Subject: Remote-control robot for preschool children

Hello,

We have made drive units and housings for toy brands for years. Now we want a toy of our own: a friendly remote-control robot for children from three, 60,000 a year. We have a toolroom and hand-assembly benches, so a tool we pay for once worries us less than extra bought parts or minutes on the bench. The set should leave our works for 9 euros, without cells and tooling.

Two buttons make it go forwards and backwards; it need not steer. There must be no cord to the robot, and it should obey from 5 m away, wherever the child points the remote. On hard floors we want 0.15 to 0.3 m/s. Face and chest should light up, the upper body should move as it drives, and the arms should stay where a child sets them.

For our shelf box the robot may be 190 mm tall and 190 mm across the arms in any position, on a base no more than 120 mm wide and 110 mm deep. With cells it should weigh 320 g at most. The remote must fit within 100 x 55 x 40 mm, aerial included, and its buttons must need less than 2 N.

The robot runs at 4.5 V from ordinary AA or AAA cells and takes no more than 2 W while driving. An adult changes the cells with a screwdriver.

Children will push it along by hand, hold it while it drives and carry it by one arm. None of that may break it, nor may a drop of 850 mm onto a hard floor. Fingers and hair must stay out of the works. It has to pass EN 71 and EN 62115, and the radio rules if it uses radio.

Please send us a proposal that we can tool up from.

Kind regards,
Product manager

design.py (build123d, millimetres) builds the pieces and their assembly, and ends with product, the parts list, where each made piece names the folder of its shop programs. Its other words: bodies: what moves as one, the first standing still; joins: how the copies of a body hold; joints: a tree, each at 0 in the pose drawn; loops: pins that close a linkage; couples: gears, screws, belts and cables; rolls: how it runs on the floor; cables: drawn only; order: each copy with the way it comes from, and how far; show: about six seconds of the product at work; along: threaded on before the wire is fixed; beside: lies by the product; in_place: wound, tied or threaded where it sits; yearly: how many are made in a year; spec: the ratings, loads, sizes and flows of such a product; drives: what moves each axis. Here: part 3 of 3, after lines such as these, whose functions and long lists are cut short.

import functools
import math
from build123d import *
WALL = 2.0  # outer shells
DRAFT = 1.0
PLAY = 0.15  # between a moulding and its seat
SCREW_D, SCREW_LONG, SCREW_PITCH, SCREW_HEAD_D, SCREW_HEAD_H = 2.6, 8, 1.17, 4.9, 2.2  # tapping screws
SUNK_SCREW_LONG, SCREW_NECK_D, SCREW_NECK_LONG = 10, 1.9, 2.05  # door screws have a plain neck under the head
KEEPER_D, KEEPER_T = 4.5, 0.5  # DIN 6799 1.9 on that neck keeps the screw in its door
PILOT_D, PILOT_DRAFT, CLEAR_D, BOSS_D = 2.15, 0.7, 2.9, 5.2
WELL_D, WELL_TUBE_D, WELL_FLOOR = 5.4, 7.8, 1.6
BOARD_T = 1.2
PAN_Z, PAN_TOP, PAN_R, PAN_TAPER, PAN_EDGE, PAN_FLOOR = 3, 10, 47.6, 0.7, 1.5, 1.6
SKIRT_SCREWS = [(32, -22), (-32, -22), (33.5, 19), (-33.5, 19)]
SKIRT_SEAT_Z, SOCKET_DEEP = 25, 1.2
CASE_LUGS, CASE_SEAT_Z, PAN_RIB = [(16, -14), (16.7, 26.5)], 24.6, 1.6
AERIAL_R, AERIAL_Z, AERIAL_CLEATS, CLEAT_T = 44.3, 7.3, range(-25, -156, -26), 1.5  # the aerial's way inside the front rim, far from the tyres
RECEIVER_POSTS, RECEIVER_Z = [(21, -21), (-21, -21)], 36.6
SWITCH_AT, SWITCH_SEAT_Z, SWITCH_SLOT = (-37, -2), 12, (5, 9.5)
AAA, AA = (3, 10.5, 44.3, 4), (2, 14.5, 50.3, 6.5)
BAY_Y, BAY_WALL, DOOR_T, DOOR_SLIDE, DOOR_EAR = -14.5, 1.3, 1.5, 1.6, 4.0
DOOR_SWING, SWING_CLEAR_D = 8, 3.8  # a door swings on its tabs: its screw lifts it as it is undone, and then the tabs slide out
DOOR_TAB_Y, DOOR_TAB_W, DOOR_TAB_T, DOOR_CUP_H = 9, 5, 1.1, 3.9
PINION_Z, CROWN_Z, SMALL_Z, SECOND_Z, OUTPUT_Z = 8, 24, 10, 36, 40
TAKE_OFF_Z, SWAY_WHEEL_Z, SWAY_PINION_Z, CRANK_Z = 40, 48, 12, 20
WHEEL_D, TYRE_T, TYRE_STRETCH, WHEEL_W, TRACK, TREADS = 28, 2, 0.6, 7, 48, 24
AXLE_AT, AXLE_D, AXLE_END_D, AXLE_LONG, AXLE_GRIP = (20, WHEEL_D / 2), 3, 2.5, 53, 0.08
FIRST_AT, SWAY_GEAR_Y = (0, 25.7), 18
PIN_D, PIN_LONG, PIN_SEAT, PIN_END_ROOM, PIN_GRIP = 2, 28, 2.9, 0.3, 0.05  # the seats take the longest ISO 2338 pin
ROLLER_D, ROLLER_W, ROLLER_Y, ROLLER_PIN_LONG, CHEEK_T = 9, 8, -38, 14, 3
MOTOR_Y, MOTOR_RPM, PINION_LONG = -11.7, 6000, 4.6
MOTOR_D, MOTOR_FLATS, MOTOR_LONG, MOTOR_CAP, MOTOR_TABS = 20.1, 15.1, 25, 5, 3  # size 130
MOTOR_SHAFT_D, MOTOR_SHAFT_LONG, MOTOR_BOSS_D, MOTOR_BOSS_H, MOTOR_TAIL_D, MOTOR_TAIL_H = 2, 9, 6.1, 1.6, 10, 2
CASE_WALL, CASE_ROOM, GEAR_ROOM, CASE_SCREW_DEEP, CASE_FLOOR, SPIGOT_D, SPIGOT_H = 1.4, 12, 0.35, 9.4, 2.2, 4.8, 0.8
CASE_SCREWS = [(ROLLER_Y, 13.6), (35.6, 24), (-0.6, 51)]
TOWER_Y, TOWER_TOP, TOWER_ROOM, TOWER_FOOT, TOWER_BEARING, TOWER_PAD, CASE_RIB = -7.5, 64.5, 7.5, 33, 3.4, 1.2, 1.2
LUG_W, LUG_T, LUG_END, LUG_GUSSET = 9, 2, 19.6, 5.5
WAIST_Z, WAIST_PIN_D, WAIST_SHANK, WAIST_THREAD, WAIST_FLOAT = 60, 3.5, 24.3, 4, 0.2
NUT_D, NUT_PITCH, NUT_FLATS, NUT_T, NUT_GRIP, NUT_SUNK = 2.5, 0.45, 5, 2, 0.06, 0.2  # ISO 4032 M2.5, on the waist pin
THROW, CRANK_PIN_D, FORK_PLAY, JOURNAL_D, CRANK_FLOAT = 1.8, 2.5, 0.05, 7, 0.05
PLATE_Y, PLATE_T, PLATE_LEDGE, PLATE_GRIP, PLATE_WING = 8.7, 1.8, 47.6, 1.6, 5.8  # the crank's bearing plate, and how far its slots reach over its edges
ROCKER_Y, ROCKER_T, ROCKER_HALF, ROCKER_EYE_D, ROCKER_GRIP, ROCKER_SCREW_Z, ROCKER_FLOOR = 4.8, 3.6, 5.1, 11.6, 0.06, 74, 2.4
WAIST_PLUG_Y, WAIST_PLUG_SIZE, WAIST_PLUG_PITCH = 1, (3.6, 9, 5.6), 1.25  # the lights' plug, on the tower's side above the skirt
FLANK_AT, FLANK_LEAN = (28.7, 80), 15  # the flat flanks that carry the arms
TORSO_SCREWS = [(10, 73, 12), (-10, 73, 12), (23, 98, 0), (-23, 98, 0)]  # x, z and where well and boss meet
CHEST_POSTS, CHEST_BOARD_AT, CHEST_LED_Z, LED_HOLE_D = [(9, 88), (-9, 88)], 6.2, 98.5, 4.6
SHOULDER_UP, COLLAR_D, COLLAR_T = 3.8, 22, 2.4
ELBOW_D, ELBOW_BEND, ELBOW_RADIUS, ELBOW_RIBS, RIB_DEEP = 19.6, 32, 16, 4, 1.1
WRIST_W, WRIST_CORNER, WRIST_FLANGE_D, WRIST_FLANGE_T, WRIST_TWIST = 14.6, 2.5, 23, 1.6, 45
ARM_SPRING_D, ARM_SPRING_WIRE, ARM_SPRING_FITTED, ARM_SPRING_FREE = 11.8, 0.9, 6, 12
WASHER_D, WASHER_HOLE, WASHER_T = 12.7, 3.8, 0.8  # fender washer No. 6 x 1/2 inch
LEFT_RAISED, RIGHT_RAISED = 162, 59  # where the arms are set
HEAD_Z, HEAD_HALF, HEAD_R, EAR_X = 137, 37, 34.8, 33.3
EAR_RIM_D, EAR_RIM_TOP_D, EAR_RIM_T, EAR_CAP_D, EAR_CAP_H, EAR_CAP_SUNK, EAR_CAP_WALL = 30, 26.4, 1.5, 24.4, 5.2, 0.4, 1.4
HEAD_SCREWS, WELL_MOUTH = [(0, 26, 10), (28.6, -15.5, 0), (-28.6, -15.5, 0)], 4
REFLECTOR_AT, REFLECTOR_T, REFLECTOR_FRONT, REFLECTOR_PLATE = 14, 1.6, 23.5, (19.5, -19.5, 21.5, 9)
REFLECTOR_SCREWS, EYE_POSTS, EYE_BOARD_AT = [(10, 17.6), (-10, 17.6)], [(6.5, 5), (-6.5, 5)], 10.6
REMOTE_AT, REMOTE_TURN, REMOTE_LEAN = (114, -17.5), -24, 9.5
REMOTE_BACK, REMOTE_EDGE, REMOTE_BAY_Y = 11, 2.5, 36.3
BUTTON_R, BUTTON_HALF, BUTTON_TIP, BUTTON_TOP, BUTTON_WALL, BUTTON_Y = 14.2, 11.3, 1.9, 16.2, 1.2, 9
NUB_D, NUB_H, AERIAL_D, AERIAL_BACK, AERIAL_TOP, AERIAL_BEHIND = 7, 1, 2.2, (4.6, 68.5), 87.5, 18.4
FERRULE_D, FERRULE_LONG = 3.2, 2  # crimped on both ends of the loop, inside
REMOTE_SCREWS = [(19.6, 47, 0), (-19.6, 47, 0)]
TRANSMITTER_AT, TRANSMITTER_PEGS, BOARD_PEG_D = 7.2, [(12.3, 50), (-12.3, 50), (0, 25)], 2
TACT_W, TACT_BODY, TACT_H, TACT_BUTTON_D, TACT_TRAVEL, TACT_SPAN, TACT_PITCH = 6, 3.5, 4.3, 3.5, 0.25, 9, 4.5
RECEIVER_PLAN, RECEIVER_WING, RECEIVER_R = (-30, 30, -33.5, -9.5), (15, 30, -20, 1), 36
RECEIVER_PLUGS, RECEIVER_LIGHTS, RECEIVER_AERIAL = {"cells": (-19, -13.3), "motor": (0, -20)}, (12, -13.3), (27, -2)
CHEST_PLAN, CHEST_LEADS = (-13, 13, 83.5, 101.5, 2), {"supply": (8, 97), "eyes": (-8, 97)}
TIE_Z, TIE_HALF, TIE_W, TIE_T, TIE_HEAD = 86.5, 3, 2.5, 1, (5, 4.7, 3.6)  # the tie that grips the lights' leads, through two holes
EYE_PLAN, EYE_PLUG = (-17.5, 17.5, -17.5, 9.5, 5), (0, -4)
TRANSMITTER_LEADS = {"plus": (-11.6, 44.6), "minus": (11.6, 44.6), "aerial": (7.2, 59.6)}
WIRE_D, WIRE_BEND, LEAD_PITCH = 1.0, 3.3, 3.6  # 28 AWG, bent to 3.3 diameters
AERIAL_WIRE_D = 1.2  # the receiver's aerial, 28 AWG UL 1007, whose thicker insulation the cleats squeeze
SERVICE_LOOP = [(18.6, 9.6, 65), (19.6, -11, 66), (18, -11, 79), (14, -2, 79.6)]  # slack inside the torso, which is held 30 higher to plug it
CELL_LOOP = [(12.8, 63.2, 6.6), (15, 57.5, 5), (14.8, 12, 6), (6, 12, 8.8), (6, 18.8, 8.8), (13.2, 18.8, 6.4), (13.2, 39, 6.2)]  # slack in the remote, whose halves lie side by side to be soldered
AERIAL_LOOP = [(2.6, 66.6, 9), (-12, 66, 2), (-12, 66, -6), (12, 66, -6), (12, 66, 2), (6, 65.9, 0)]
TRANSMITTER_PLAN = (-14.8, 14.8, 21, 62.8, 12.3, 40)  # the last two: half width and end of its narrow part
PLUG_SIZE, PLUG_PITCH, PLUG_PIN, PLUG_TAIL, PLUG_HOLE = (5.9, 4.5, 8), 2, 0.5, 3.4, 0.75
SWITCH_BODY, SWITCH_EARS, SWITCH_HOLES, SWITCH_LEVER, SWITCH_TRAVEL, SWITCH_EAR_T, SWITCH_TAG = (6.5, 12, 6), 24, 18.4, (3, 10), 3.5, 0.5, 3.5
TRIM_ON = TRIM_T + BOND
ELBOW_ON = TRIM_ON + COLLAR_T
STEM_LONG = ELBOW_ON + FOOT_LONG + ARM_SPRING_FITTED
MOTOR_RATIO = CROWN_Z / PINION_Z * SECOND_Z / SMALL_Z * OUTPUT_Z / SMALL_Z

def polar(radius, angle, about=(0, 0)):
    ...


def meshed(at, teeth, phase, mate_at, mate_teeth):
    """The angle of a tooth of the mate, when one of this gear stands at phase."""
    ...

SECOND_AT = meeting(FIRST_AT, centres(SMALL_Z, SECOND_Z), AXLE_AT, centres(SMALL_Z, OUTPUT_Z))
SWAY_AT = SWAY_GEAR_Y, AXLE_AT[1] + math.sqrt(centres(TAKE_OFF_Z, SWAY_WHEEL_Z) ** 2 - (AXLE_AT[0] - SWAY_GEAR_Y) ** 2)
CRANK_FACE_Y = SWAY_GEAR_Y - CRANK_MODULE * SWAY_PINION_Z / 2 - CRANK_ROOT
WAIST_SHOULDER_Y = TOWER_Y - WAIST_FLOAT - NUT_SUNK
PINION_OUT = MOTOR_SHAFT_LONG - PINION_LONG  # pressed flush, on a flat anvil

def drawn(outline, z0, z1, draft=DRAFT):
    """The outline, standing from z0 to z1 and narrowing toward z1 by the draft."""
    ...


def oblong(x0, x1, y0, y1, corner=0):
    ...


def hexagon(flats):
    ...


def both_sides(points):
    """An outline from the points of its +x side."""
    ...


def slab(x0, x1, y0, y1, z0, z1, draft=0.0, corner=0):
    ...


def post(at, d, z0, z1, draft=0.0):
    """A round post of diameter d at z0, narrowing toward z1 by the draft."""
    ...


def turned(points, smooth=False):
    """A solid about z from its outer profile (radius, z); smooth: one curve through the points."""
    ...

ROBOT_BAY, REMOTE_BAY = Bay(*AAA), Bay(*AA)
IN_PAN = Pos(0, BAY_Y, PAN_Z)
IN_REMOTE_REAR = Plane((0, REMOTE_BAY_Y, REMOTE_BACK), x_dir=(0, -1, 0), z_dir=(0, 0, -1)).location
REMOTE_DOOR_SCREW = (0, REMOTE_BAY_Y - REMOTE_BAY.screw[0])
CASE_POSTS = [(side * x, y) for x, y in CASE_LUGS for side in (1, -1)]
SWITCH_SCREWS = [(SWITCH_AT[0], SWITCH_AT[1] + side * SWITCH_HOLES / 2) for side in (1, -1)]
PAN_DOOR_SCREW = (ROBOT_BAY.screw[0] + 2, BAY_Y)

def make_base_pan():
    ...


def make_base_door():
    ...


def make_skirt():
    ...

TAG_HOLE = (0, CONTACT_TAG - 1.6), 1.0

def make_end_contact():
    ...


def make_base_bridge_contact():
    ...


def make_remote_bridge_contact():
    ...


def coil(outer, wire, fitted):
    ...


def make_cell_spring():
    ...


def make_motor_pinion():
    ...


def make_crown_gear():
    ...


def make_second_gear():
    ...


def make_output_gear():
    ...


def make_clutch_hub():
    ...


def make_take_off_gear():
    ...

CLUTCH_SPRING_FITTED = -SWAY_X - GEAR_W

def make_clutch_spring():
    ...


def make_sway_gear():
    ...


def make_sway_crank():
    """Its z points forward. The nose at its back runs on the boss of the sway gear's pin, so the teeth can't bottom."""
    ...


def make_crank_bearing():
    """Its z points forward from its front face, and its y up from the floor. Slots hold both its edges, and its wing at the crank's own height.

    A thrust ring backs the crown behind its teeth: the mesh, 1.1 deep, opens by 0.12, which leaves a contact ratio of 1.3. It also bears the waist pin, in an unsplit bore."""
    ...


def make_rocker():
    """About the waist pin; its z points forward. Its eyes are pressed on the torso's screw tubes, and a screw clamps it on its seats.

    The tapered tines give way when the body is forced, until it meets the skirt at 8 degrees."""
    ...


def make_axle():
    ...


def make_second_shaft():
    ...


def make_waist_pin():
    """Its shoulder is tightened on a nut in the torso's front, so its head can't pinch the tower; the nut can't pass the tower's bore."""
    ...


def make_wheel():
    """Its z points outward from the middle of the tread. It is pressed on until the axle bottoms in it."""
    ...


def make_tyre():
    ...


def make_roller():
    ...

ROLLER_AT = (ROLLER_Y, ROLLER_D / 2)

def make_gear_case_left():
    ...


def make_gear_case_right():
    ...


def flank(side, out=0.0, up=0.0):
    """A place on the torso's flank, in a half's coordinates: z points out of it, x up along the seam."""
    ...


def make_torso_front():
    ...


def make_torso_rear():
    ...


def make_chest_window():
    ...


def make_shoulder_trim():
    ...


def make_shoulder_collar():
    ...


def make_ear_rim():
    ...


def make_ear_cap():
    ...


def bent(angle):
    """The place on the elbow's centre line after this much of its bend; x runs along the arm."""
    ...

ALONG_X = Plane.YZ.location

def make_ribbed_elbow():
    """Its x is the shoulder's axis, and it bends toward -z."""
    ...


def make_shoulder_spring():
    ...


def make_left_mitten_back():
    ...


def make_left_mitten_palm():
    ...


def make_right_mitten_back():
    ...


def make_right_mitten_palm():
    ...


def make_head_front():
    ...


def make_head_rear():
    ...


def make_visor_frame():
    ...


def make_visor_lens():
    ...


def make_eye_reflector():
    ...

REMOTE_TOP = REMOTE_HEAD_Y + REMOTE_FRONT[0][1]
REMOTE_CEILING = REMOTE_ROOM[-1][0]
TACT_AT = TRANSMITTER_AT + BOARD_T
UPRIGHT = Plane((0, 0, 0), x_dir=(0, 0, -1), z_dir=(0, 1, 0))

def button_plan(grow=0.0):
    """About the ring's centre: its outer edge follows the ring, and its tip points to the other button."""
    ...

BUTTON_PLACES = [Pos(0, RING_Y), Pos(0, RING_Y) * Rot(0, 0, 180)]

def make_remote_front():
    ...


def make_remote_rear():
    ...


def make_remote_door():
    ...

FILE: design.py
def make_button():
    flange, press = REMOTE_CEILING - 2 * PLAY, TACT_AT + TACT_H
    with BuildPart() as button:
        add(drawn(button_plan(), flange - 0.5, BUTTON_TOP, DRAFT))
        fillet(button.faces().sort_by(Axis.Z)[-1].edges(), 1.2)
        add(drawn(button_plan(0.9), flange, flange - 0.9, 0))
        add(drawn(button_plan(-BUTTON_WALL), flange - 1, BUTTON_TOP - 1.5, DRAFT), mode=Mode.SUBTRACT)
        add(slab(-TACT_W / 2, TACT_W / 2, BUTTON_Y - 0.6, BUTTON_Y + 0.6, TACT_AT + TACT_BODY + TACT_TRAVEL + 0.2, BUTTON_TOP - 1, -DRAFT))  # its ends stop on the switch's body
        add(post((0, BUTTON_Y), TACT_BUTTON_D + 0.6, TACT_AT, press), mode=Mode.SUBTRACT)
        add(post((0, BUTTON_Y), 2.4, press, BUTTON_TOP - 1, -DRAFT))
    return button.part


# ---------------------------------------------------------------- boards


def plug_pins(at, pitch=PLUG_PITCH):
    return [(at[0] + side * pitch / 2, at[1]) for side in (-1, 1)]


def board(plan, screws, plugs=(), hole=CLEAR_D):
    with BuildPart() as blank:
        extrude(plan, BOARD_T)
        add([post(at, hole, 0, BOARD_T) for at in screws], mode=Mode.SUBTRACT)
        for at in plugs:
            add([post(pin, PLUG_HOLE, 0, BOARD_T) for pin in plug_pins(at)], mode=Mode.SUBTRACT)
    return blank.part


def make_receiver_board():
    with BuildSketch() as plan:
        add([oblong(*RECEIVER_PLAN), oblong(*RECEIVER_WING)])
        Circle(RECEIVER_R, mode=Mode.INTERSECT)
        fillet([v for v in plan.vertices() if v.Y > RECEIVER_PLAN[3] - 1], 1)
    return board(plan.sketch, RECEIVER_POSTS, RECEIVER_PLUGS.values())


CHEST_HOLES = [*CHEST_POSTS, (TIE_HALF, TIE_Z), (-TIE_HALF, TIE_Z)]


def make_chest_light_board():
    return board(oblong(*CHEST_PLAN), CHEST_HOLES)


def make_eye_light_board():
    return board(oblong(*EYE_PLAN), EYE_POSTS, [EYE_PLUG])


def make_transmitter_board():
    _, half, low, top, narrow, step = TRANSMITTER_PLAN
    return board(both_sides([(narrow, low), (narrow, step), (half, step + 4), (half, top - 6), (half - 7, top)]), TRANSMITTER_PEGS, hole=BOARD_PEG_D - 0.1)


# ---------------------------------------------------------------- bought parts


PAN_HEAD = [(SCREW_HEAD_D / 2, 0), (SCREW_HEAD_D / 2, 1.25), (1.65, SCREW_HEAD_H - 0.04)]


def tapping_screw(long, head, cross=2.6):
    """head: its profile from the shank up."""
    with BuildPart() as screw:
        add(turned([(0.25, -long), (SCREW_D / 2, 2.1 - long), *head]))
        with Locations((0, 0, head[-1][1])):
            Box(cross, 0.55, 2.4, mode=Mode.SUBTRACT)
            Box(0.55, cross, 2.4, mode=Mode.SUBTRACT)
    return screw.part


def make_screw():
    return tapping_screw(SCREW_LONG, [(SCREW_D / 2, 0), *PAN_HEAD])


SCREW_NECK = [(SCREW_D / 2, -SCREW_NECK_LONG), (SCREW_NECK_D / 2, -SCREW_NECK_LONG)]


def make_door_screw():
    return tapping_screw(SCREW_LONG, [*SCREW_NECK, (SCREW_NECK_D / 2, 0), *PAN_HEAD])


def make_countersunk_screw():
    return tapping_screw(SUNK_SCREW_LONG, [*SCREW_NECK, (SCREW_NECK_D / 2, (SCREW_NECK_D - SCREW_HEAD_D) / 2), (SCREW_HEAD_D / 2, 0)], 2.2)


def make_retaining_washer():
    """It is open toward +x."""
    with BuildPart() as clip:
        add(coil(KEEPER_D, (KEEPER_D - SCREW_NECK_D) / 2, KEEPER_T))
        add(slab(0, KEEPER_D, -0.82, 0.82, 0, KEEPER_T), mode=Mode.SUBTRACT)
    return clip.part


def make_waist_nut():
    with BuildPart() as nut:
        add(drawn(hexagon(NUT_FLATS), 0, NUT_T, 0))
        add(turned([(NUT_FLATS / 2, 0), (NUT_FLATS / 2 + 0.55, 0.32), (NUT_FLATS / 2 + 0.55, NUT_T - 0.32), (NUT_FLATS / 2, NUT_T)]), mode=Mode.INTERSECT)
        add(post((0, 0), NUT_D, 0, NUT_T), mode=Mode.SUBTRACT)
    return nut.part


def make_aerial_ferrule():
    return coil(FERRULE_D, (FERRULE_D - AERIAL_D) / 2, FERRULE_LONG)


def dowel(d, long):
    with BuildPart() as pin:
        add(post((0, 0), d, 0, long))
        chamfer(pin.edges().filter_by(GeomType.CIRCLE), d / 10)
    return pin.part


def cell(d, long, pip):
    with BuildPart() as can:
        radius = d / 2 - 0.1
        add(turned([(radius - 0.4, 0), (radius, 0.5), (radius, long - 1.7), (radius - 0.4, long - 1.2), (pip / 2, long - 1.2), (pip / 2, long)]))
    return can.part


def make_washer():
    return coil(WASHER_D, (WASHER_D - WASHER_HOLE) / 2, WASHER_T)


def make_motor():
    with BuildPart() as motor:
        for top, long, less in ((0, MOTOR_LONG - MOTOR_CAP, 0), (MOTOR_CAP - MOTOR_LONG, MOTOR_CAP, 1)):  # can and end cap
            with BuildSketch(Plane.XY.offset(top)):
                Circle((MOTOR_D - less) / 2)
                Rectangle(MOTOR_D + 1, MOTOR_FLATS - less, mode=Mode.INTERSECT)
            extrude(amount=-long)
        fillet(motor.faces().sort_by(Axis.Z)[-1].edges(), 0.9)
        add([post((0, 0), MOTOR_BOSS_D, 0, MOTOR_BOSS_H), post((0, 0), MOTOR_TAIL_D, -MOTOR_LONG, -MOTOR_LONG - MOTOR_TAIL_H)])
        add(post((0, 0), MOTOR_SHAFT_D + 0.04, MOTOR_BOSS_H, -MOTOR_BOSS_H - 1), mode=Mode.SUBTRACT)
        add([slab(x - 0.2, x + 0.2, -1, 1, -MOTOR_LONG, -MOTOR_LONG - MOTOR_TABS) for x in (-MOTOR_D / 3, MOTOR_D / 3)])  # terminals
    return motor.part


def make_motor_shaft():
    with BuildPart() as shaft:
        add(post((0, 0), MOTOR_SHAFT_D, -MOTOR_BOSS_H - 0.9, MOTOR_SHAFT_LONG))
        chamfer(shaft.edges().group_by(Axis.Z)[-1], 0.2)
    return shaft.part


def make_power_switch():
    """Its ears lie on z = 0, and its lever points down."""
    wide, long, high = SWITCH_BODY
    half = SWITCH_LEVER[0] / 2 + 0.1
    with BuildPart() as switch:
        add([slab(-wide / 2, wide / 2, -SWITCH_EARS / 2, SWITCH_EARS / 2, 0, SWITCH_EAR_T, corner=1), slab(-wide / 2, wide / 2, -long / 2, long / 2, 0, high)])
        add([slab(-0.9, 0.9, y - 0.2, y + 0.2, high, high + SWITCH_TAG) for y in (-SWITCH_TRAVEL, 0, SWITCH_TRAVEL)])
        add([post((0, side * SWITCH_HOLES / 2), CLEAR_D, 0, 1) for side in (1, -1)], mode=Mode.SUBTRACT)
        add(slab(-half, half, -half - SWITCH_TRAVEL / 2, half + SWITCH_TRAVEL / 2, 0, 2), mode=Mode.SUBTRACT)
    return switch.part


def make_power_switch_lever():
    wide, long = SWITCH_LEVER
    with BuildPart() as lever:
        add(slab(-wide / 2, wide / 2, (-wide - SWITCH_TRAVEL) / 2, (wide - SWITCH_TRAVEL) / 2, -long, 1.95))
    return lever.part


def make_tactile_switch():
    half = TACT_W / 2
    with BuildPart() as switch:
        add(slab(-half, half, -half, half, 0, TACT_BODY, corner=0.8))
        add(post((0, 0), TACT_BUTTON_D + 0.2, TACT_BODY - 1.3, TACT_BODY), mode=Mode.SUBTRACT)
        add([slab(-TACT_SPAN / 2, TACT_SPAN / 2, y - 0.35, y + 0.35, 0, 0.3) for y in (-TACT_PITCH / 2, TACT_PITCH / 2)])
    return switch.part


def make_tactile_switch_plunger():
    with BuildPart() as plunger:
        add(post((0, 0), TACT_BUTTON_D, TACT_BODY - 1.3 + TACT_TRAVEL, TACT_H))
    return plunger.part


def make_cable_tie():
    """Drawn tight round the board, whose back lies on y = 0, and two leads."""
    half, (long, wide, high) = TIE_HALF - TIE_T / 2, TIE_HEAD
    with BuildPart() as tie:
        with BuildSketch():
            add(oblong(-half - TIE_T, half + TIE_T, -BOARD_T - TIE_T, WIRE_D + TIE_T, TIE_T))
            add(oblong(-half, half, -BOARD_T, WIRE_D), mode=Mode.SUBTRACT)
        extrude(amount=TIE_W / 2, both=True)
        add(slab(-long / 2, long / 2, -BOARD_T - 0.1 - high, -BOARD_T - 0.1, -wide / 2, wide / 2, corner=0.5))
    return tie.part


def make_connector():
    """A keyed JST PH header and its plug, drawn as one piece"""
    long, wide, high = PLUG_SIZE
    with BuildPart() as connector:
        add([slab(-long / 2, long / 2, 1.7 - wide, 1.7, 0, high - 2), slab(-long / 2 + 0.6, long / 2 - 0.6, 2.3 - wide, 1.1, 0, high)])
        add([slab(x - PLUG_PIN / 2, x + PLUG_PIN / 2, -PLUG_PIN / 2, PLUG_PIN / 2, 0, -PLUG_TAIL) for x, _ in plug_pins((0, 0))])
    return connector.part


def make_waist_connector():
    """A keyed wire-to-wire socket with its plug, which goes in from +y; drawn as one piece"""
    deep, long, wide = WAIST_PLUG_SIZE
    with BuildPart() as connector:
        add([slab(0, deep, -long / 2, long / 2 - 2, -wide / 2, wide / 2), slab(0.3, deep - 0.3, 0, long / 2, 0.7 - wide / 2, wide / 2 - 0.7)])
    return connector.part


# ---------------------------------------------------------------- places

FRONT = Plane.XZ.location
ABOUT_TURN, FLIP = Rot(0, 0, 180), Rot(180, 0, 0)
REAR = ABOUT_TURN * FRONT
HEAD = Pos(0, 0, HEAD_Z)
FACE = HEAD * FRONT
SIDES = [Location(), ABOUT_TURN]  # left, right
EARS = [HEAD * side * Plane((EAR_X, 0, 0), x_dir=(0, 0, 1), z_dir=(1, 0, 0)).location for side in SIDES]
SHOULDERS = [side * FRONT * flank(1, 0, SHOULDER_UP).location for side in SIDES]
ROOT = flank(1, ELBOW_ON, SHOULDER_UP).origin
ELBOWS = [side * Pos(ROOT.X, 0, ROOT.Y) * Rot(0, FLANK_LEAN, 0) * Rot(raised, 0, 0) for side, raised in zip(SIDES, (-LEFT_RAISED, RIGHT_RAISED))]
MITTENS = [elbow * bent(ELBOW_BEND) * Rot(twist, 0, 0) for elbow, twist in zip(ELBOWS, (WRIST_TWIST, -WRIST_TWIST))]
STEM_ENDS = [shoulder * Pos(0, 0, ELBOW_ON - STEM_LONG) * FLIP for shoulder in SHOULDERS]
MOTOR = Plane((0, MOTOR_Y, FIRST_AT[1]), x_dir=(1, 0, 0), z_dir=(0, 1, 0)).location
REMOTE = Pos(*REMOTE_AT) * Rot(0, 0, REMOTE_TURN) * Rot(-REMOTE_LEAN, 0, 0)
REMOTE_FACE, REMOTE_REAR = REMOTE * FRONT, REMOTE * REAR
IN_REMOTE = REMOTE_REAR * IN_REMOTE_REAR
BAYS = [(IN_PAN, ROBOT_BAY), (IN_REMOTE, REMOTE_BAY)]
TACTS = [REMOTE_FACE * place * Pos(0, BUTTON_Y, TACT_AT) for place in BUTTON_PLACES]
SWITCH = Pos(*SWITCH_AT, SWITCH_SEAT_Z)
WAIST_PLUG = Pos(TOWER_ROOM + CASE_WALL, WAIST_PLUG_Y, WAIST_Z)
EYE_SOCKET = FACE * Pos(*EYE_PLUG, EYE_BOARD_AT) * FLIP
SECOND_PHASE = meshed(FIRST_AT, SMALL_Z, 0, SECOND_AT, SECOND_Z)
OUTPUT_PHASE = meshed(SECOND_AT, SMALL_Z, SECOND_PHASE, AXLE_AT, OUTPUT_Z)
TAKE_OFF_PHASE = meshed(SWAY_AT, SWAY_WHEEL_Z, 0, AXLE_AT, TAKE_OFF_Z)


def shaft(at, phase=0.0, x=0.0):
    return Pos(x, *at) * ALONG_X * Rot(0, 0, phase)


WHEELS = [shaft(AXLE_AT, 0, TRACK / 2), shaft(AXLE_AT, 0, -TRACK / 2) * FLIP]


AERIAL_ROOT, AERIAL_END = REMOTE_TOP - WALL - PLAY - FERRULE_LONG, PAN_FLOOR + 0.1 - REMOTE_BACK
FERRULES = [REMOTE_FACE * UPRIGHT.location * Pos(0, 0, AERIAL_ROOT), REMOTE_FACE * Pos(*AERIAL_BACK, AERIAL_END)]
KEEPERS = [Pos(*PAN_DOOR_SCREW, PAN_Z + DOOR_CUP_H), IN_REMOTE * Pos(*REMOTE_BAY.screw, DOOR_T)]
SCREWS = {
    "gear case": [shaft(at, 0, CASE_FLOOR) for at in CASE_SCREWS],
    "drive": [Pos(*at, CASE_SEAT_Z + LUG_T) for at in CASE_POSTS],
    "switch": [Pos(*at, SWITCH_SEAT_Z + SWITCH_EAR_T) for at in SWITCH_SCREWS],
    "receiver": [Pos(*at, RECEIVER_Z + BOARD_T) for at in RECEIVER_POSTS],
    "skirt": [Pos(*at, SKIRT_SEAT_Z - WELL_FLOOR) * FLIP for at in SKIRT_SCREWS],
    "rocker": [Pos(0, ROCKER_Y + ROCKER_T - ROCKER_FLOOR, ROCKER_SCREW_Z) * FRONT],
    "arms": [place * Pos(0, 0, WASHER_T) for place in STEM_ENDS],
    "chest light": [FRONT * Pos(*at, CHEST_BOARD_AT) * FLIP for at in CHEST_POSTS],
    "torso": [REAR * Pos(x, z, WELL_FLOOR - meet) for x, z, meet in TORSO_SCREWS],
    "eye light": [FACE * Pos(*at, EYE_BOARD_AT) * FLIP for at in EYE_POSTS],
    "reflector": [FACE * Pos(*at, REFLECTOR_AT) * FLIP for at in REFLECTOR_SCREWS],
    "head": [HEAD * REAR * Pos(x, y, WELL_FLOOR - meet) for x, y, meet in HEAD_SCREWS],
    "remote": [REMOTE_REAR * Pos(x, y, WELL_FLOOR - meet) for x, y, meet in REMOTE_SCREWS],
}


def spot(place, x=0.0, y=0.0, z=0.0):
    return [round(v, 3) for v in (place * Pos(x, y, z)).position]


def way(place, x=0.0, y=0.0, z=1.0):
    return [round(v, 6) for v in (place * Pos(x, y, z)).position - place.position]


if __name__ == "__main__":
    screw, gear_pin, keeper, ferrule = make_screw(), dowel(PIN_D, PIN_LONG), make_retaining_washer(), make_aerial_ferrule()
    wheel, tyre, button, connector = make_wheel(), make_tyre(), make_button(), make_connector()
    end_contact, bridge_contact, cell_spring = make_end_contact(), make_base_bridge_contact(), make_cell_spring()

    trim, collar, elbow, spring, washer = make_shoulder_trim(), make_shoulder_collar(), make_ribbed_elbow(), make_shoulder_spring(), make_washer()
    ear_rim, ear_cap, tact, plunger = make_ear_rim(), make_ear_cap(), make_tactile_switch(), make_tactile_switch_plunger()
    aaa, aa = cell(*AAA[1:3], 3.7), cell(*AA[1:3], 5.1)
    assembly = Compound(children=[
        Location() * make_base_pan(),  # Base pan-1
        IN_PAN * make_base_door(),  # Base door-1
        Location() * make_skirt(),  # Skirt-1
        *[place * bay.facing(*tag) * end_contact for place, bay in BAYS for tag in bay.tags],  # End contact
        *[IN_PAN * ROBOT_BAY.facing(*bridge) * bridge_contact for bridge in ROBOT_BAY.bridges],  # Base bridge contact
        *[place * seat * cell_spring for place, bay in BAYS for seat in bay.springs()],  # Cell spring
        *[IN_PAN * place * aaa for place in ROBOT_BAY.cell_places()],  # AAA cell
        SWITCH * make_power_switch(),  # Power switch-1
        SWITCH * make_power_switch_lever(),  # Power switch lever-1
        Pos(0, 0, RECEIVER_Z) * make_receiver_board(),  # Receiver board-1
        *[Pos(*at, RECEIVER_Z + BOARD_T) * connector for at in RECEIVER_PLUGS.values()],  # Connector
        ALONG_X * make_gear_case_left(),  # Gear case left-1
        ALONG_X * make_gear_case_right(),  # Gear case right-1
        MOTOR * make_motor(),  # Motor-1
        MOTOR * make_motor_shaft(),  # Motor shaft-1
        MOTOR * Pos(0, 0, PINION_OUT) * make_motor_pinion(),  # Motor pinion-1
        shaft(FIRST_AT) * make_crown_gear(),  # Crown gear-1
        shaft(SECOND_AT, SECOND_PHASE) * make_second_gear(),  # Second gear-1
        shaft(SWAY_AT) * make_sway_gear(),  # Sway gear-1
        shaft(SECOND_AT) * make_second_shaft(),  # Second shaft-1
        *[shaft(at, 0, -PIN_LONG / 2) * gear_pin for at in (FIRST_AT, SWAY_AT)],  # Gear pin
        shaft(AXLE_AT) * make_axle(),  # Axle-1
        shaft(AXLE_AT, OUTPUT_PHASE) * make_output_gear(),  # Output gear-1
        shaft(AXLE_AT, OUTPUT_PHASE) * make_clutch_hub(),  # Clutch hub-1
        shaft(AXLE_AT, 0, -CLUTCH_SPRING_FITTED) * make_clutch_spring(),  # Clutch spring-1
        shaft(AXLE_AT, TAKE_OFF_PHASE) * make_take_off_gear(),  # Take off gear-1
        *[place * wheel for place in WHEELS],  # Wheel
        *[place * tyre for place in WHEELS],  # Tyre
        shaft(ROLLER_AT) * make_roller(),  # Roller-1
        shaft(ROLLER_AT, 0, -ROLLER_PIN_LONG / 2) * dowel(PIN_D, ROLLER_PIN_LONG),  # Roller pin-1
        Pos(0, CRANK_FACE_Y, SWAY_AT[1]) * FRONT * make_sway_crank(),  # Sway crank-1
        Pos(0, PLATE_Y, 0) * FRONT * make_crank_bearing(),  # Crank bearing-1
        Pos(0, ROCKER_Y + ROCKER_T, WAIST_Z) * FRONT * make_rocker(),  # Rocker-1
        Pos(0, WAIST_SHOULDER_Y, WAIST_Z) * REAR * make_waist_pin(),  # Waist pin-1
        Pos(0, WAIST_SHOULDER_Y, WAIST_Z) * FRONT * make_waist_nut(),  # Waist nut-1
        WAIST_PLUG * make_waist_connector(),  # Waist connector-1
        FRONT * make_torso_front(),  # Torso front-1
        REAR * make_torso_rear(),  # Torso rear-1
        FRONT * make_chest_window(),  # Chest window-1
        FRONT * Pos(0, 0, CHEST_BOARD_AT) * make_chest_light_board(),  # Chest light board-1
        Pos(0, -CHEST_BOARD_AT, TIE_Z) * make_cable_tie(),  # Cable tie-1
        *[place * trim for place in SHOULDERS],  # Shoulder trim
        *[place * Pos(0, 0, TRIM_ON) * collar for place in SHOULDERS],  # Shoulder collar
        *[place * elbow for place in ELBOWS],  # Ribbed elbow
        *[place * Pos(0, 0, -ARM_SPRING_FITTED) * spring for place in STEM_ENDS],  # Shoulder spring
        *[place * washer for place in STEM_ENDS],  # Shoulder washer
        MITTENS[0] * make_left_mitten_back(),  # Left mitten back-1
        MITTENS[0] * FLIP * make_left_mitten_palm(),  # Left mitten palm-1
        MITTENS[1] * make_right_mitten_back(),  # Right mitten back-1
        MITTENS[1] * FLIP * make_right_mitten_palm(),  # Right mitten palm-1
        FACE * make_head_front(),  # Head front-1
        HEAD * REAR * make_head_rear(),  # Head rear-1
        FACE * make_visor_frame(),  # Visor frame-1
        FACE * make_visor_lens(),  # Visor lens-1
        FACE * make_eye_reflector(),  # Eye reflector-1
        FACE * Pos(0, 0, EYE_BOARD_AT) * make_eye_light_board(),  # Eye light board-1
        EYE_SOCKET * connector,  # Connector-3
        *[place * ear_rim for place in EARS],  # Ear rim
        *[place * Pos(0, 0, EAR_RIM_T - EAR_CAP_SUNK) * ear_cap for place in EARS],  # Ear cap
        REMOTE_FACE * make_remote_front(),  # Remote front-1
        REMOTE_REAR * make_remote_rear(),  # Remote rear-1
        IN_REMOTE * make_remote_door(),  # Remote door-1
        IN_REMOTE * REMOTE_BAY.facing(*REMOTE_BAY.bridges[0]) * make_remote_bridge_contact(),  # Remote bridge contact-1
        *[IN_REMOTE * place * aa for place in REMOTE_BAY.cell_places()],  # AA cell
        REMOTE_FACE * Pos(0, 0, TRANSMITTER_AT) * make_transmitter_board(),  # Transmitter board-1
        *[place * tact for place in TACTS],  # Tactile switch
        *[place * plunger for place in TACTS],  # Tactile switch plunger
        *[REMOTE_FACE * place * button for place in BUTTON_PLACES],  # Button
        *[place * ferrule for place in FERRULES],  # Aerial ferrule
        *[place * screw for places in SCREWS.values() for place in places],  # Screw
        Pos(*PAN_DOOR_SCREW, PAN_Z + DOOR_CUP_H - DOOR_T) * FLIP * make_door_screw(),  # Door screw-1
        REMOTE_REAR * Pos(*REMOTE_DOOR_SCREW, REMOTE_BACK) * make_countersunk_screw(),  # Countersunk screw-1
        *[place * keeper for place in KEEPERS],  # Retaining washer
    ])


# ---------------------------------------------------------------- product

WHITE, BLACK, BLUE, LENS = "#f4f4f6 plastic", "#17181b plastic", "#0a86cf plastic", "#05a9e6 translucent plastic"
GEAR, NYLON = ("acetal (POM)", "#ece8dc plastic"), ("PA6", "#e0d8c0 plastic")
MADE = {
    ("ABS", WHITE): ["Skirt", "Torso front", "Torso rear", "Shoulder collar", "Left mitten back", "Left mitten palm", "Right mitten back", "Right mitten palm",
                     "Head front", "Head rear", "Eye reflector", "Remote front", "Remote rear", "Remote door"],
    ("ABS", BLACK): ["Base pan", "Base door", "Visor frame", "Ear rim", "Wheel"],
    ("acetal (POM)", BLACK): ["Ribbed elbow"],
    ("ABS", BLUE): ["Shoulder trim", "Ear cap", "Button"],
    ("ABS", "#8d9096 plastic"): ["Gear case left", "Gear case right", "Crank bearing"],
    ("PC", LENS): ["Visor lens", "Chest window"],
    GEAR: ["Crown gear", "Output gear", "Sway gear", "Rocker", "Roller"],
    NYLON: ["Motor pinion", "Second gear", "Clutch hub", "Take off gear", "Sway crank"],
    ("TPE", "black rubber"): ["Tyre"],
    ("cold-heading steel C10C", "nickel"): ["Axle", "Second shaft", "Waist pin"],
    ("phosphor bronze", "nickel"): ["End contact", "Base bridge contact", "Remote bridge contact"],
    ("spring steel", "steel"): ["Cell spring", "Clutch spring", "Shoulder spring"],
    ("FR4", "green"): ["Receiver board", "Chest light board", "Eye light board", "Transmitter board"],
}
THREADED = {"Waist pin": {"threads": [{"male": True, "d": NUT_D, "pitch": NUT_PITCH, "from": [0, 0, -NUT_PITCH], "to": [0, 0, -WAIST_THREAD]}]}}
MOTOR_NAME = "small brushed DC motor 130, 4.5 V, 8000 rpm, knurled shaft 2 x 9, with 100 nF across its terminals"
SWITCH_NAME, TACT_NAME = "slide switch SPDT with mounting ears, 1 A", "tactile switch 6 x 6 x 4.3, surface mount, 1.6 N"
BOUGHT = {
    "Screw": {"bought": f"TAPPING {SCREW_D}x{SCREW_LONG}"},
    **{name: {"bought": f"captive {head} tapping screw {SCREW_D} x {long}, necked, cross recess", "material": "steel", "finish": "zinc steel", "grams": 0.4,
              "threads": [{"male": True, "d": SCREW_D, "pitch": -SCREW_PITCH, "from": [0, 0, -SCREW_NECK_LONG], "to": [0, 0, -long]}]}
       for name, head, long in (("Door screw", "pan-head", SCREW_LONG), ("Countersunk screw", "countersunk", SUNK_SCREW_LONG))},
    "Waist nut": {"bought": f"ISO4032 M{NUT_D}"},
    "Retaining washer": {"bought": f"DIN6799 {SCREW_NECK_D}"},
    "Aerial ferrule": {"bought": f"crimp ferrule {FERRULE_D} x {FERRULE_LONG}, brass", "material": "brass", "finish": "brass", "grams": 0.07},
    "Gear pin": {"bought": f"ISO2338 {PIN_D}x{PIN_LONG}"},
    "Roller pin": {"bought": f"ISO2338 {PIN_D}x{ROLLER_PIN_LONG}"},
    "AAA cell": {"bought": "CELL AAA", "grams": 11.5},
    "AA cell": {"bought": "CELL AA", "grams": 23},
    "Shoulder washer": {"bought": "fender washer No. 6, 12.7 x 3.8 x 0.8, zinc steel", "material": "steel", "finish": "zinc steel", "grams": 0.72},
    "Motor": {"bought": MOTOR_NAME, "material": "steel", "finish": "zinc steel", "grams": 16.6},
    "Motor shaft": {"bought": MOTOR_NAME, "material": "steel", "finish": "steel", "grams": 0.3},
    "Power switch": {"bought": SWITCH_NAME, "material": "steel", "finish": "zinc steel", "grams": 1.4},
    "Power switch lever": {"bought": SWITCH_NAME, "material": "pom", "finish": "black plastic", "grams": 0.1},
    "Tactile switch": {"bought": TACT_NAME, "material": "pa6", "finish": "black plastic", "grams": 0.25},
    "Tactile switch plunger": {"bought": TACT_NAME, "material": "pom", "finish": "grey plastic", "grams": 0.03},
    "Cable tie": {"bought": f"nylon cable tie {TIE_W} x 100, trimmed", "material": "pa6", "finish": "white plastic", "grams": 0.1},
    "Connector": {"bought": "JST PH 2.0 connector, 2 poles, header with keyed plug, 2 A", "material": "pa6", "finish": "white plastic", "grams": 0.25},
    "Waist connector": {"bought": "wire-to-wire connector 1.25, 2 poles, socket with keyed plug, 1 A", "material": "pa6", "finish": "white plastic", "grams": 0.15},
}
UP, DOWN, LEFT, RIGHT, AHEAD, BEHIND = [0, 0, 1], [0, 0, -1], [1, 0, 0], [-1, 0, 0], [0, -1, 0], [0, 1, 0]


def copies(piece, *numbers):
    return [f"{piece}-{n}" for n in numbers]


def screws(*uses):
    every = [use for use, places in SCREWS.items() for _ in places]
    return [f"Screw-{n}" for n, use in enumerate(every, 1) if use in uses]


def put(what, source=None, travel=40):
    names = [n if n[0] == "@" or n[-1].isdigit() else f"{n}-1" for n in ([what] if isinstance(what, str) else what)]
    return {"put": names, **({"from": source, "travel": travel} if source else {})}


def group(name, *steps):
    return {"group": name, "steps": list(steps)}


def hinge(name, moves, at, axis, on="base", **more):
    return {"name": name, "type": "hinge", "on": on, "moves": moves, "at": list(at), "axis": axis, **more}


def couple(follows, drive, ratio, follower, driver):
    return {"follows": follows, "drive": drive, "ratio": ratio, "between": [f"{follower}-1", f"{driver}-1"]}


def arm_copies(n, side):
    return [f"Ribbed elbow-{n}", f"{side} mitten back-1", f"{side} mitten palm-1", f"Shoulder spring-{n}", f"Shoulder washer-{n}", screws("arms")[n - 1]]


def arm_steps(n, side):
    inward = way(SHOULDERS[n - 1], z=-1)
    return group(f"{side.lower()} arm", put(f"Ribbed elbow-{n}"), put(f"{side} mitten back", way(MITTENS[n - 1])), put(f"{side} mitten palm", way(MITTENS[n - 1], z=-1)),
                 *(put(f"{piece}-{n}", inward) for piece in ("Shoulder collar", "Shoulder trim", "Shoulder spring", "Shoulder washer")), put(screws("arms")[n - 1], inward))


def door_step(door, place, bay):
    """The tabs are hooked in at a slant, and the screw draws the door shut."""
    return {"put": [door], "turn": {"at": spot(place, -bay.door_end, 0, DOOR_T / 4), "axis": way(place, 0, 1, 0), "angle": DOOR_SWING},
            "path": [way(place, DOOR_SLIDE, 0, -0.2), way(place, z=-30)]}


# Each cell spring and the contact that it is soldered to
SPRUNG = {1: "Base bridge contact-1", 2: "Base bridge contact-2", 3: "End contact-2", 4: "Remote bridge contact-1", 5: "End contact-4"}
SPRING_SEATS = [place * seat for place, bay in BAYS for seat in bay.springs()]
REMOTE_COPIES = ["Remote front-1", "Remote rear-1", "Remote door-1", "Remote bridge contact-1", "Transmitter board-1", *copies("End contact", 3, 4), *copies("Cell spring", 4, 5),
                 *screws("remote"), "Countersunk screw-1", "Retaining washer-2",
                 *(f"{piece}-{n}" for piece in ("AA cell", "Aerial ferrule", "Button", "Tactile switch", "Tactile switch plunger") for n in (1, 2))]
TO_FACE, TO_BACK = way(REMOTE_FACE), way(REMOTE_REAR)


def lead(colour, corners, place=Location(), swaying=None, d=WIRE_D):
    """A wire through its corners, each rounded; from the corner numbered swaying on, the upper body carries it."""
    points, through = [Vector(spot(place, *corner)) for corner in corners], []
    runs = [(b - a).normalized() for a, b in zip(points, points[1:])]
    for k, at in enumerate(points):
        before, after = runs[max(k - 1, 0)], runs[min(k, len(runs) - 1)]
        reach = WIRE_BEND * d * math.tan(math.radians(before.get_angle(after)) / 2)
        for point, heading in [(at - before * reach, before), (at + after * reach, after)] if reach > 0.3 else [(at, after)]:
            through.append(["upper body" if swaying is not None and k >= swaying else "base", [round(v, 2) for v in point], [round(v, 3) for v in heading]])
    return {"d": d, "finish": f"{colour} plastic", "through": through}


def wiring():
    board_top = RECEIVER_Z + BOARD_T
    plug_top, arch = board_top + PLUG_SIZE[2], board_top + PLUG_SIZE[2] + 3.5
    cells, motor, lights = plug_pins(RECEIVER_PLUGS["cells"]), plug_pins(RECEIVER_PLUGS["motor"]), plug_pins(RECEIVER_LIGHTS, LEAD_PITCH)
    plus, minus = (spot(IN_PAN * ROBOT_BAY.facing(*tag), *TAG_HOLE[0], -WIRE_D / 2) for tag in ROBOT_BAY.tags)
    common, on = (spot(SWITCH, 0, y, SWITCH_BODY[2] + SWITCH_TAG) for y in (0, SWITCH_TRAVEL))
    half_step = AERIAL_CLEATS.step // 2
    rim = [(*polar(AERIAL_R, angle), AERIAL_Z) for angle in range(AERIAL_CLEATS[0] - half_step, AERIAL_CLEATS[-1] + 2 * half_step, half_step)]
    leads = [
        lead("red", [plus, (-26.8, -20, 22), (-27.8, -10, 24.5), (*common[:2], 25), common]),
        lead("red", [on, (*on[:2], 27.5), (-28, -3, 33), (-25, -7, 41), (-25, -8.5, arch), (*cells[0], arch), (*cells[0], plug_top)]),
        lead("black", [minus, (24.7, 2, 22), (14.9, 4.4, 20), (14.9, 4.4, 5.4), (-14.9, 4.4, 5.4), (-14.9, 4.4, 19), (-22, -4, 30), (-23.2, -7.4, 41), (-23.2, -8.2, arch), (*cells[1], arch), (*cells[1], plug_top)]),
        lead("white", [(*RECEIVER_AERIAL, RECEIVER_Z), (*RECEIVER_AERIAL, 30), (41, -2, 14), *rim], d=AERIAL_WIRE_D),
    ]
    for side, colour, motor_pin, light_pad, supply, eyes in zip((-1, 1), ("red", "black"), motor, lights, *(plug_pins(at, LEAD_PITCH) for at in CHEST_LEADS.values())):
        terminal, pin = spot(MOTOR, side * (MOTOR_D / 3 + 0.6), 0, 0.6 - MOTOR_LONG - MOTOR_TABS), spot(EYE_SOCKET, side * PLUG_PITCH / 2, 0, PLUG_SIZE[2])
        socket, plug = (spot(WAIST_PLUG, WAIST_PLUG_SIZE[0] / 2, end * WAIST_PLUG_SIZE[1] / 2, side * WAIST_PLUG_PITCH / 2) for end in (-1, 1))
        tied, back, drop = side * 0.55, WIRE_D / 2 - CHEST_BOARD_AT, socket[1] - 4 - side * 0.6
        leads += [
            lead(colour, [terminal, (side * 13.5, -39, 27), (side * 15.7, -33.5, 38.4), (side * 11, -30, 43.5), (side * 4.5, -25.5, arch), (*motor_pin, arch), (*motor_pin, plug_top)]),
            lead(colour, [(*light_pad, board_top), (*light_pad, board_top + 3), (socket[0], drop, 48), (socket[0], drop, socket[2]), socket]),
            lead(colour, [plug, (plug[0], SERVICE_LOOP[0][1] - tied, plug[2]), *((x + tied, y - tied * (y > 0), z + tied) for x, y, z in SERVICE_LOOP),
                          (tied, back, 80 + tied), (tied, back, 92), (tied, 3, 92), (supply[0], 3, supply[1]), (supply[0], -CHEST_BOARD_AT, supply[1])], swaying=2),
            lead(colour, [(eyes[0], -CHEST_BOARD_AT, eyes[1]), (eyes[0], side, eyes[1]), (pin[0], side, eyes[1] + 3), (pin[0], side, 114), (pin[0], 3, 120), (pin[0], 3, pin[2]), pin], swaying=0),
            lead(colour, [(side * x, y, z) for x, y, z in ((7.8, 64.15, 7.8), *CELL_LOOP, (*TRANSMITTER_LEADS["minus"], TRANSMITTER_AT - WIRE_D / 2))], REMOTE_FACE),
        ]
    root, (back_x, back_y) = AERIAL_ROOT, AERIAL_BACK
    x, y = TRANSMITTER_LEADS["aerial"]
    return [*leads, lead("white", [(x, y, TACT_AT + WIRE_D / 2), *AERIAL_LOOP, (0, root - WIRE_BEND - 0.1, 0), (0, root, 0)], REMOTE_FACE),
            lead("#f4f4f6", [(0, root, 0), (0, REMOTE_TOP + 2, 0), (1, AERIAL_TOP, 0), (back_x, AERIAL_TOP, -AERIAL_BEHIND), (back_x, back_y, -AERIAL_BEHIND), (back_x, back_y, AERIAL_END + FERRULE_LONG)], REMOTE_FACE, d=AERIAL_D)]


product = {
    "name": "Remote control toy robot",
    "yearly": 60000,
    "pieces": {**{name: {"folder": name.lower().replace(" ", "_"), "material": material, "finish": finish, **THREADED.get(name, {})} for (material, finish), names in MADE.items() for name in names}, **BOUGHT},
    "bodies": {
        "base": ["Base pan-1"],
        "axle": ["Axle-1", "Output gear-1", "Clutch hub-1", "Clutch spring-1", "Take off gear-1", *copies("Wheel", 1, 2), *copies("Tyre", 1, 2)],
        "second gear": ["Second gear-1", "Second shaft-1"],
        "crown gear": ["Crown gear-1"],
        "rotor": ["Motor shaft-1", "Motor pinion-1"],
        "sway gear": ["Sway gear-1"],
        "crank": ["Sway crank-1"],
        "roller": ["Roller-1"],
        "switch lever": ["Power switch lever-1"],
        "upper body": ["Torso front-1", "Torso rear-1", "Rocker-1", "Waist pin-1", "Waist nut-1", "Chest window-1", "Chest light board-1", "Cable tie-1", "Connector-3", "Head front-1", "Head rear-1",
                       "Visor frame-1", "Visor lens-1", "Eye reflector-1", "Eye light board-1", *screws("rocker", "chest light", "torso", "eye light", "reflector", "head"),
                       *(f"{piece}-{n}" for piece in ("Shoulder trim", "Shoulder collar", "Ear rim", "Ear cap") for n in (1, 2))],
        "left arm": arm_copies(1, "Left"),
        "right arm": arm_copies(2, "Right"),
        "forward button": ["Button-1", "Tactile switch plunger-1"],
        "backward button": ["Button-2", "Tactile switch plunger-2"],
    },
    "joins": [
        # Axle and shafts are knurled, the contacts are barbed, and the tyres are stretched over a bead
        *([piece, "Axle-1", "press"] for piece in ("Clutch hub-1", "Take off gear-1", "Wheel-1", "Wheel-2")),
        *([f"Tyre-{n}", f"Wheel-{n}", "press"] for n in (1, 2)),
        ["Motor pinion-1", "Motor shaft-1", "press"], ["Second gear-1", "Second shaft-1", "press"], ["Rocker-1", "Torso rear-1", "press"], ["Waist nut-1", "Torso front-1", "press"],
        *([f"Cell spring-{n}", contact, "solder"] for n, contact in SPRUNG.items()),
        *([contact, "Base pan-1", "press"] for contact in (*copies("End contact", 1, 2), *copies("Base bridge contact", 1, 2))),
        *([contact, "Remote rear-1", "press"] for contact in (*copies("End contact", 3, 4), "Remote bridge contact-1")),
        *([f"Connector-{n}", "Receiver board-1", "solder"] for n in (1, 2)), ["Connector-3", "Eye light board-1", "solder"], ["Waist connector-1", "Gear case left-1", "glue"],
        *([f"Tactile switch-{n}", "Transmitter board-1", "solder"] for n in (1, 2)),
        # The pegs hold the transmitter until the ribs of the remote's rear clamp it
        ["Transmitter board-1", "Remote front-1", "press"], ["Cable tie-1", "Chest light board-1", "tie"],
        ["Retaining washer-1", "Door screw-1", "snap"], ["Retaining washer-2", "Countersunk screw-1", "snap"],
        ["Chest window-1", "Torso front-1", "glue"], ["Visor frame-1", "Head front-1", "glue"], ["Visor lens-1", "Visor frame-1", "glue"],
        *([f"Ear cap-{n}", f"Ear rim-{n}", "glue"] for n in (1, 2)),
        *([f"{side} mitten palm-1", f"{side} mitten back-1", "glue"] for side in ("Left", "Right")),
    ],
    # All bearings of the gear case are plain holes, greased; the fastest shaft in one, the second, rubs at 0.06 m/s and 0.2 MPa
    "joints": [
        hinge("wheels", "axle", (0, *AXLE_AT), LEFT),
        hinge("second gear", "second gear", (0, *SECOND_AT), LEFT),
        hinge("crown gear", "crown gear", (0, *FIRST_AT), LEFT),
        hinge("rotor", "rotor", spot(MOTOR), BEHIND),
        hinge("sway gear", "sway gear", (0, *SWAY_AT), LEFT),
        hinge("crank", "crank", (0, PLATE_Y, SWAY_AT[1]), BEHIND),
        hinge("roller", "roller", (0, *ROLLER_AT), LEFT),
        hinge("waist sway", "upper body", (0, 0, WAIST_Z), BEHIND),
        *(hinge(f"{side} shoulder", f"{side} arm", spot(place), way(place), "upper body", holds_by=[f"Ribbed elbow-{n}", f"Shoulder collar-{n}"])
          for n, side, place in zip((1, 2), ("left", "right"), SHOULDERS)),
        {"name": "power", "type": "slide", "on": "base", "moves": "switch lever", "at": spot(SWITCH), "axis": BEHIND, "range": [0, SWITCH_TRAVEL]},
        *({"name": name, "type": "slide", "on": "base", "moves": f"{name} button", "at": spot(place), "axis": TO_BACK, "range": [0, TACT_TRAVEL]}
          for name, place in zip(("forward", "backward"), TACTS)),
    ],
    "couples": [
        couple("second gear", "wheels", -OUTPUT_Z / SMALL_Z, "Second gear", "Output gear"),
        couple("crown gear", "second gear", -SECOND_Z / SMALL_Z, "Crown gear", "Second gear"),
        couple("rotor", "crown gear", CROWN_Z / PINION_Z, "Motor pinion", "Crown gear"),
        couple("sway gear", "wheels", -TAKE_OFF_Z / SWAY_WHEEL_Z, "Sway gear", "Take off gear"),
        couple("crank", "sway gear", -SWAY_PINION_Z / CRANK_Z, "Sway crank", "Sway gear"),
    ],
    # The upper body sways as such figures do, once in two turns of the wheels
    # The crank gives 4.3 degrees each way; play and the tines' give make it 6 to 7 in running, short of the skirt at 8
    "loops": [{"between": ["upper body", "crank"], "type": "slot", "at": [0, ROCKER_Y + ROCKER_T / 2, SWAY_AT[1] - THROW], "axis": BEHIND, "along": UP}],
    # 0.8 mN m at 6,000 rpm through 43.2:1 at 60 %; the greased clutch slips at the peak, before the motor stalls (0.05 N m on cells at 3.9 V)
    "drives": [{"joint": "wheels", "by": ["Motor-1", "Motor shaft-1"], "rated": 0.02, "peak": 0.035, "speed": round(6 * MOTOR_RPM / MOTOR_RATIO)}],
    "rolls": {"along": AHEAD, "wheels": [["wheels", "Tyre-1"], ["wheels", "Tyre-2"], ["roller", "Roller-1"]], "driven_by": "wheels"},
    "beside": REMOTE_COPIES,
    # Robot, 4.5 V from three AAA cells, 0.4 A running, 0.6 A with the clutch slipping and 0.9 A stalled: cells - power switch - plug J1 of the receiver - 0.5 A resettable fuse.
    #   Motor: bridge of four MOSFETs (4 A) and two chokes, plug J2, red and black pair. Without a signal the bridge is off; there is no other stop.
    #   Lights, 40 mA: pads J3, a pair to the waist connector on the tower, from there to the chest board, and on through the neck to the eye board's plug.
    #   Receiver, 5 mA: RX-2B decoder behind a filter; its aerial is pressed into the cleats inside the pan's front rim.
    # Remote, 3 V from two AA cells, 25 mA while a button is held: cells - 0.1 A resettable fuse - transmitter (TX-2B, 27.145 MHz) - trimmed low-pass filter - sleeved aerial loop.
    # Black leads return from the receiver and the transmitter to the cells' minus contacts. Both aerials end open.
    "cables": wiring(),
    # Leads are soldered and plugged as their pieces go in, and the ferrules are crimped on the loop; the steps list the pieces only
    "order": [
        *(group(f"contact {n}", put(contact), put(f"Cell spring-{n}", way(SPRING_SEATS[n - 1]))) for n, contact in SPRUNG.items()),
        group("axle", put("Axle"), put("Clutch hub", LEFT), put("Output gear", RIGHT), put("Clutch spring", RIGHT), put("Take off gear", RIGHT)),
        group("motor", put(["Motor", "Motor shaft"]), put("Motor pinion", BEHIND)),
        group("second gear", put("Second shaft"), put("Second gear", LEFT)),
        group("crank", put("Crank bearing"), put("Sway crank", BEHIND)),
        *(group(f"wheel {n}", put(f"Wheel-{n}"), put(f"Tyre-{n}", way(WHEELS[n - 1]))) for n in (1, 2)),
        group("drive", put("Gear case right"), put([*copies("Gear pin", 1, 2), "Roller pin"], LEFT), put(["Sway gear", "Roller"], LEFT),
              *(put(part, LEFT, 60) for part in ("@axle", "@crank", "@motor", "Crown gear", "@second gear", "Gear case left")),
              put(screws("gear case"), LEFT), put("@wheel 1", LEFT), put("@wheel 2", RIGHT)),
        group("receiver", put("Receiver board"), put(copies("Connector", 1, 2), UP)),
        arm_steps(1, "Left"), arm_steps(2, "Right"),
        group("torso rear", put("Torso rear"), put("Rocker", AHEAD), put(screws("rocker"), AHEAD)),
        group("chest light", put("Chest light board"), {**put("Cable tie"), "in_place": "tied"}),
        group("torso", put("Torso front"), put("Waist nut", BEHIND), put("Chest window", AHEAD), put("@chest light", BEHIND), put(screws("chest light"), BEHIND),
              put("@left arm", BEHIND, 60), put("@right arm", BEHIND, 60), put("@torso rear", BEHIND, 60), put(screws("torso"), BEHIND, 50)),
        *(group(f"ear {n}", put(f"Ear rim-{n}"), put(f"Ear cap-{n}", way(EARS[n - 1]))) for n in (1, 2)),
        group("eye light", put("Eye light board"), put("Connector-3", BEHIND)),
        group("eyes", put("Eye reflector"), put("@eye light", BEHIND), put(screws("eye light"), BEHIND)),
        group("face", put("Head front"), put("Visor frame", BEHIND), put("Visor lens", BEHIND), put("@eyes", BEHIND), put(screws("reflector"), BEHIND),
              put("@ear 1", BEHIND), put("@ear 2", BEHIND)),
        group("transmitter", put("Transmitter board"), put(["Tactile switch-1", "Tactile switch plunger-1"], TO_FACE), put(["Tactile switch-2", "Tactile switch plunger-2"], TO_FACE)),
        group("remote rear", put("Remote rear"), put("End contact-3", TO_BACK), put("@contact 4", TO_BACK), put("@contact 5", TO_BACK),
              put(copies("Aerial ferrule", 1, 2), TO_FACE)),
        group("base door", put("Base door"), put("Door screw", DOWN), put("Retaining washer-1", way(KEEPERS[0], -1, 0, 0), 10)),
        group("remote door", put("Remote door"), put("Countersunk screw", TO_BACK), put("Retaining washer-2", way(KEEPERS[1], -1, 0, 0), 10)),
        group("remote", put("Remote front"), put(copies("Button", 1, 2), TO_BACK), put("@transmitter", TO_BACK), put("@remote rear", TO_BACK), put(screws("remote"), TO_BACK),
              put("AA cell-1", TO_BACK), put("AA cell-2", TO_BACK), door_step("@remote door", IN_REMOTE, REMOTE_BAY)),
        put("Base pan"), put("End contact-1", DOWN), *(put(f"@contact {n}", DOWN) for n in (1, 2, 3)),
        put(["Power switch", "Power switch lever"], UP), put(screws("switch"), UP),
        put("@drive", UP, 60), put(screws("drive"), UP), put("@receiver", UP), put(screws("receiver"), UP), put("Waist connector", LEFT),
        put("Skirt", UP, 70), put(screws("skirt"), DOWN),
        put("@torso", UP, 50), put("Waist pin", BEHIND), put("@face", AHEAD, 50), put("Head rear", BEHIND, 50), put(screws("head"), BEHIND, 50),
        *(put(f"AAA cell-{n}", DOWN) for n in (1, 2, 3)), door_step("@base door", IN_PAN, ROBOT_BAY),
        put("@remote", UP),
    ],
    # The arms have no drive: a hand sets them
    "show": [
        {"move": {"power": SWITCH_TRAVEL}, "seconds": 0.3},
        {"light": True, "seconds": 0.3},
        {"move": {"forward": TACT_TRAVEL, "left shoulder": 40, "right shoulder": -40}, "seconds": 0.6},
        {"move": {"wheels": 1440}, "seconds": 1.8, "steady": True},
        {"move": {"forward": 0, "backward": TACT_TRAVEL, "left shoulder": -15, "right shoulder": 60}, "seconds": 0.7},
        {"move": {"wheels": 0}, "seconds": 1.8, "steady": True},
        {"move": {"backward": 0, "left shoulder": 0, "right shoulder": 0}, "seconds": 0.6},
    ],
    "spec": {"grams": 260, "volts": 4.5, "watts": 2, "use": "toy", "drop_mm": 850},
}
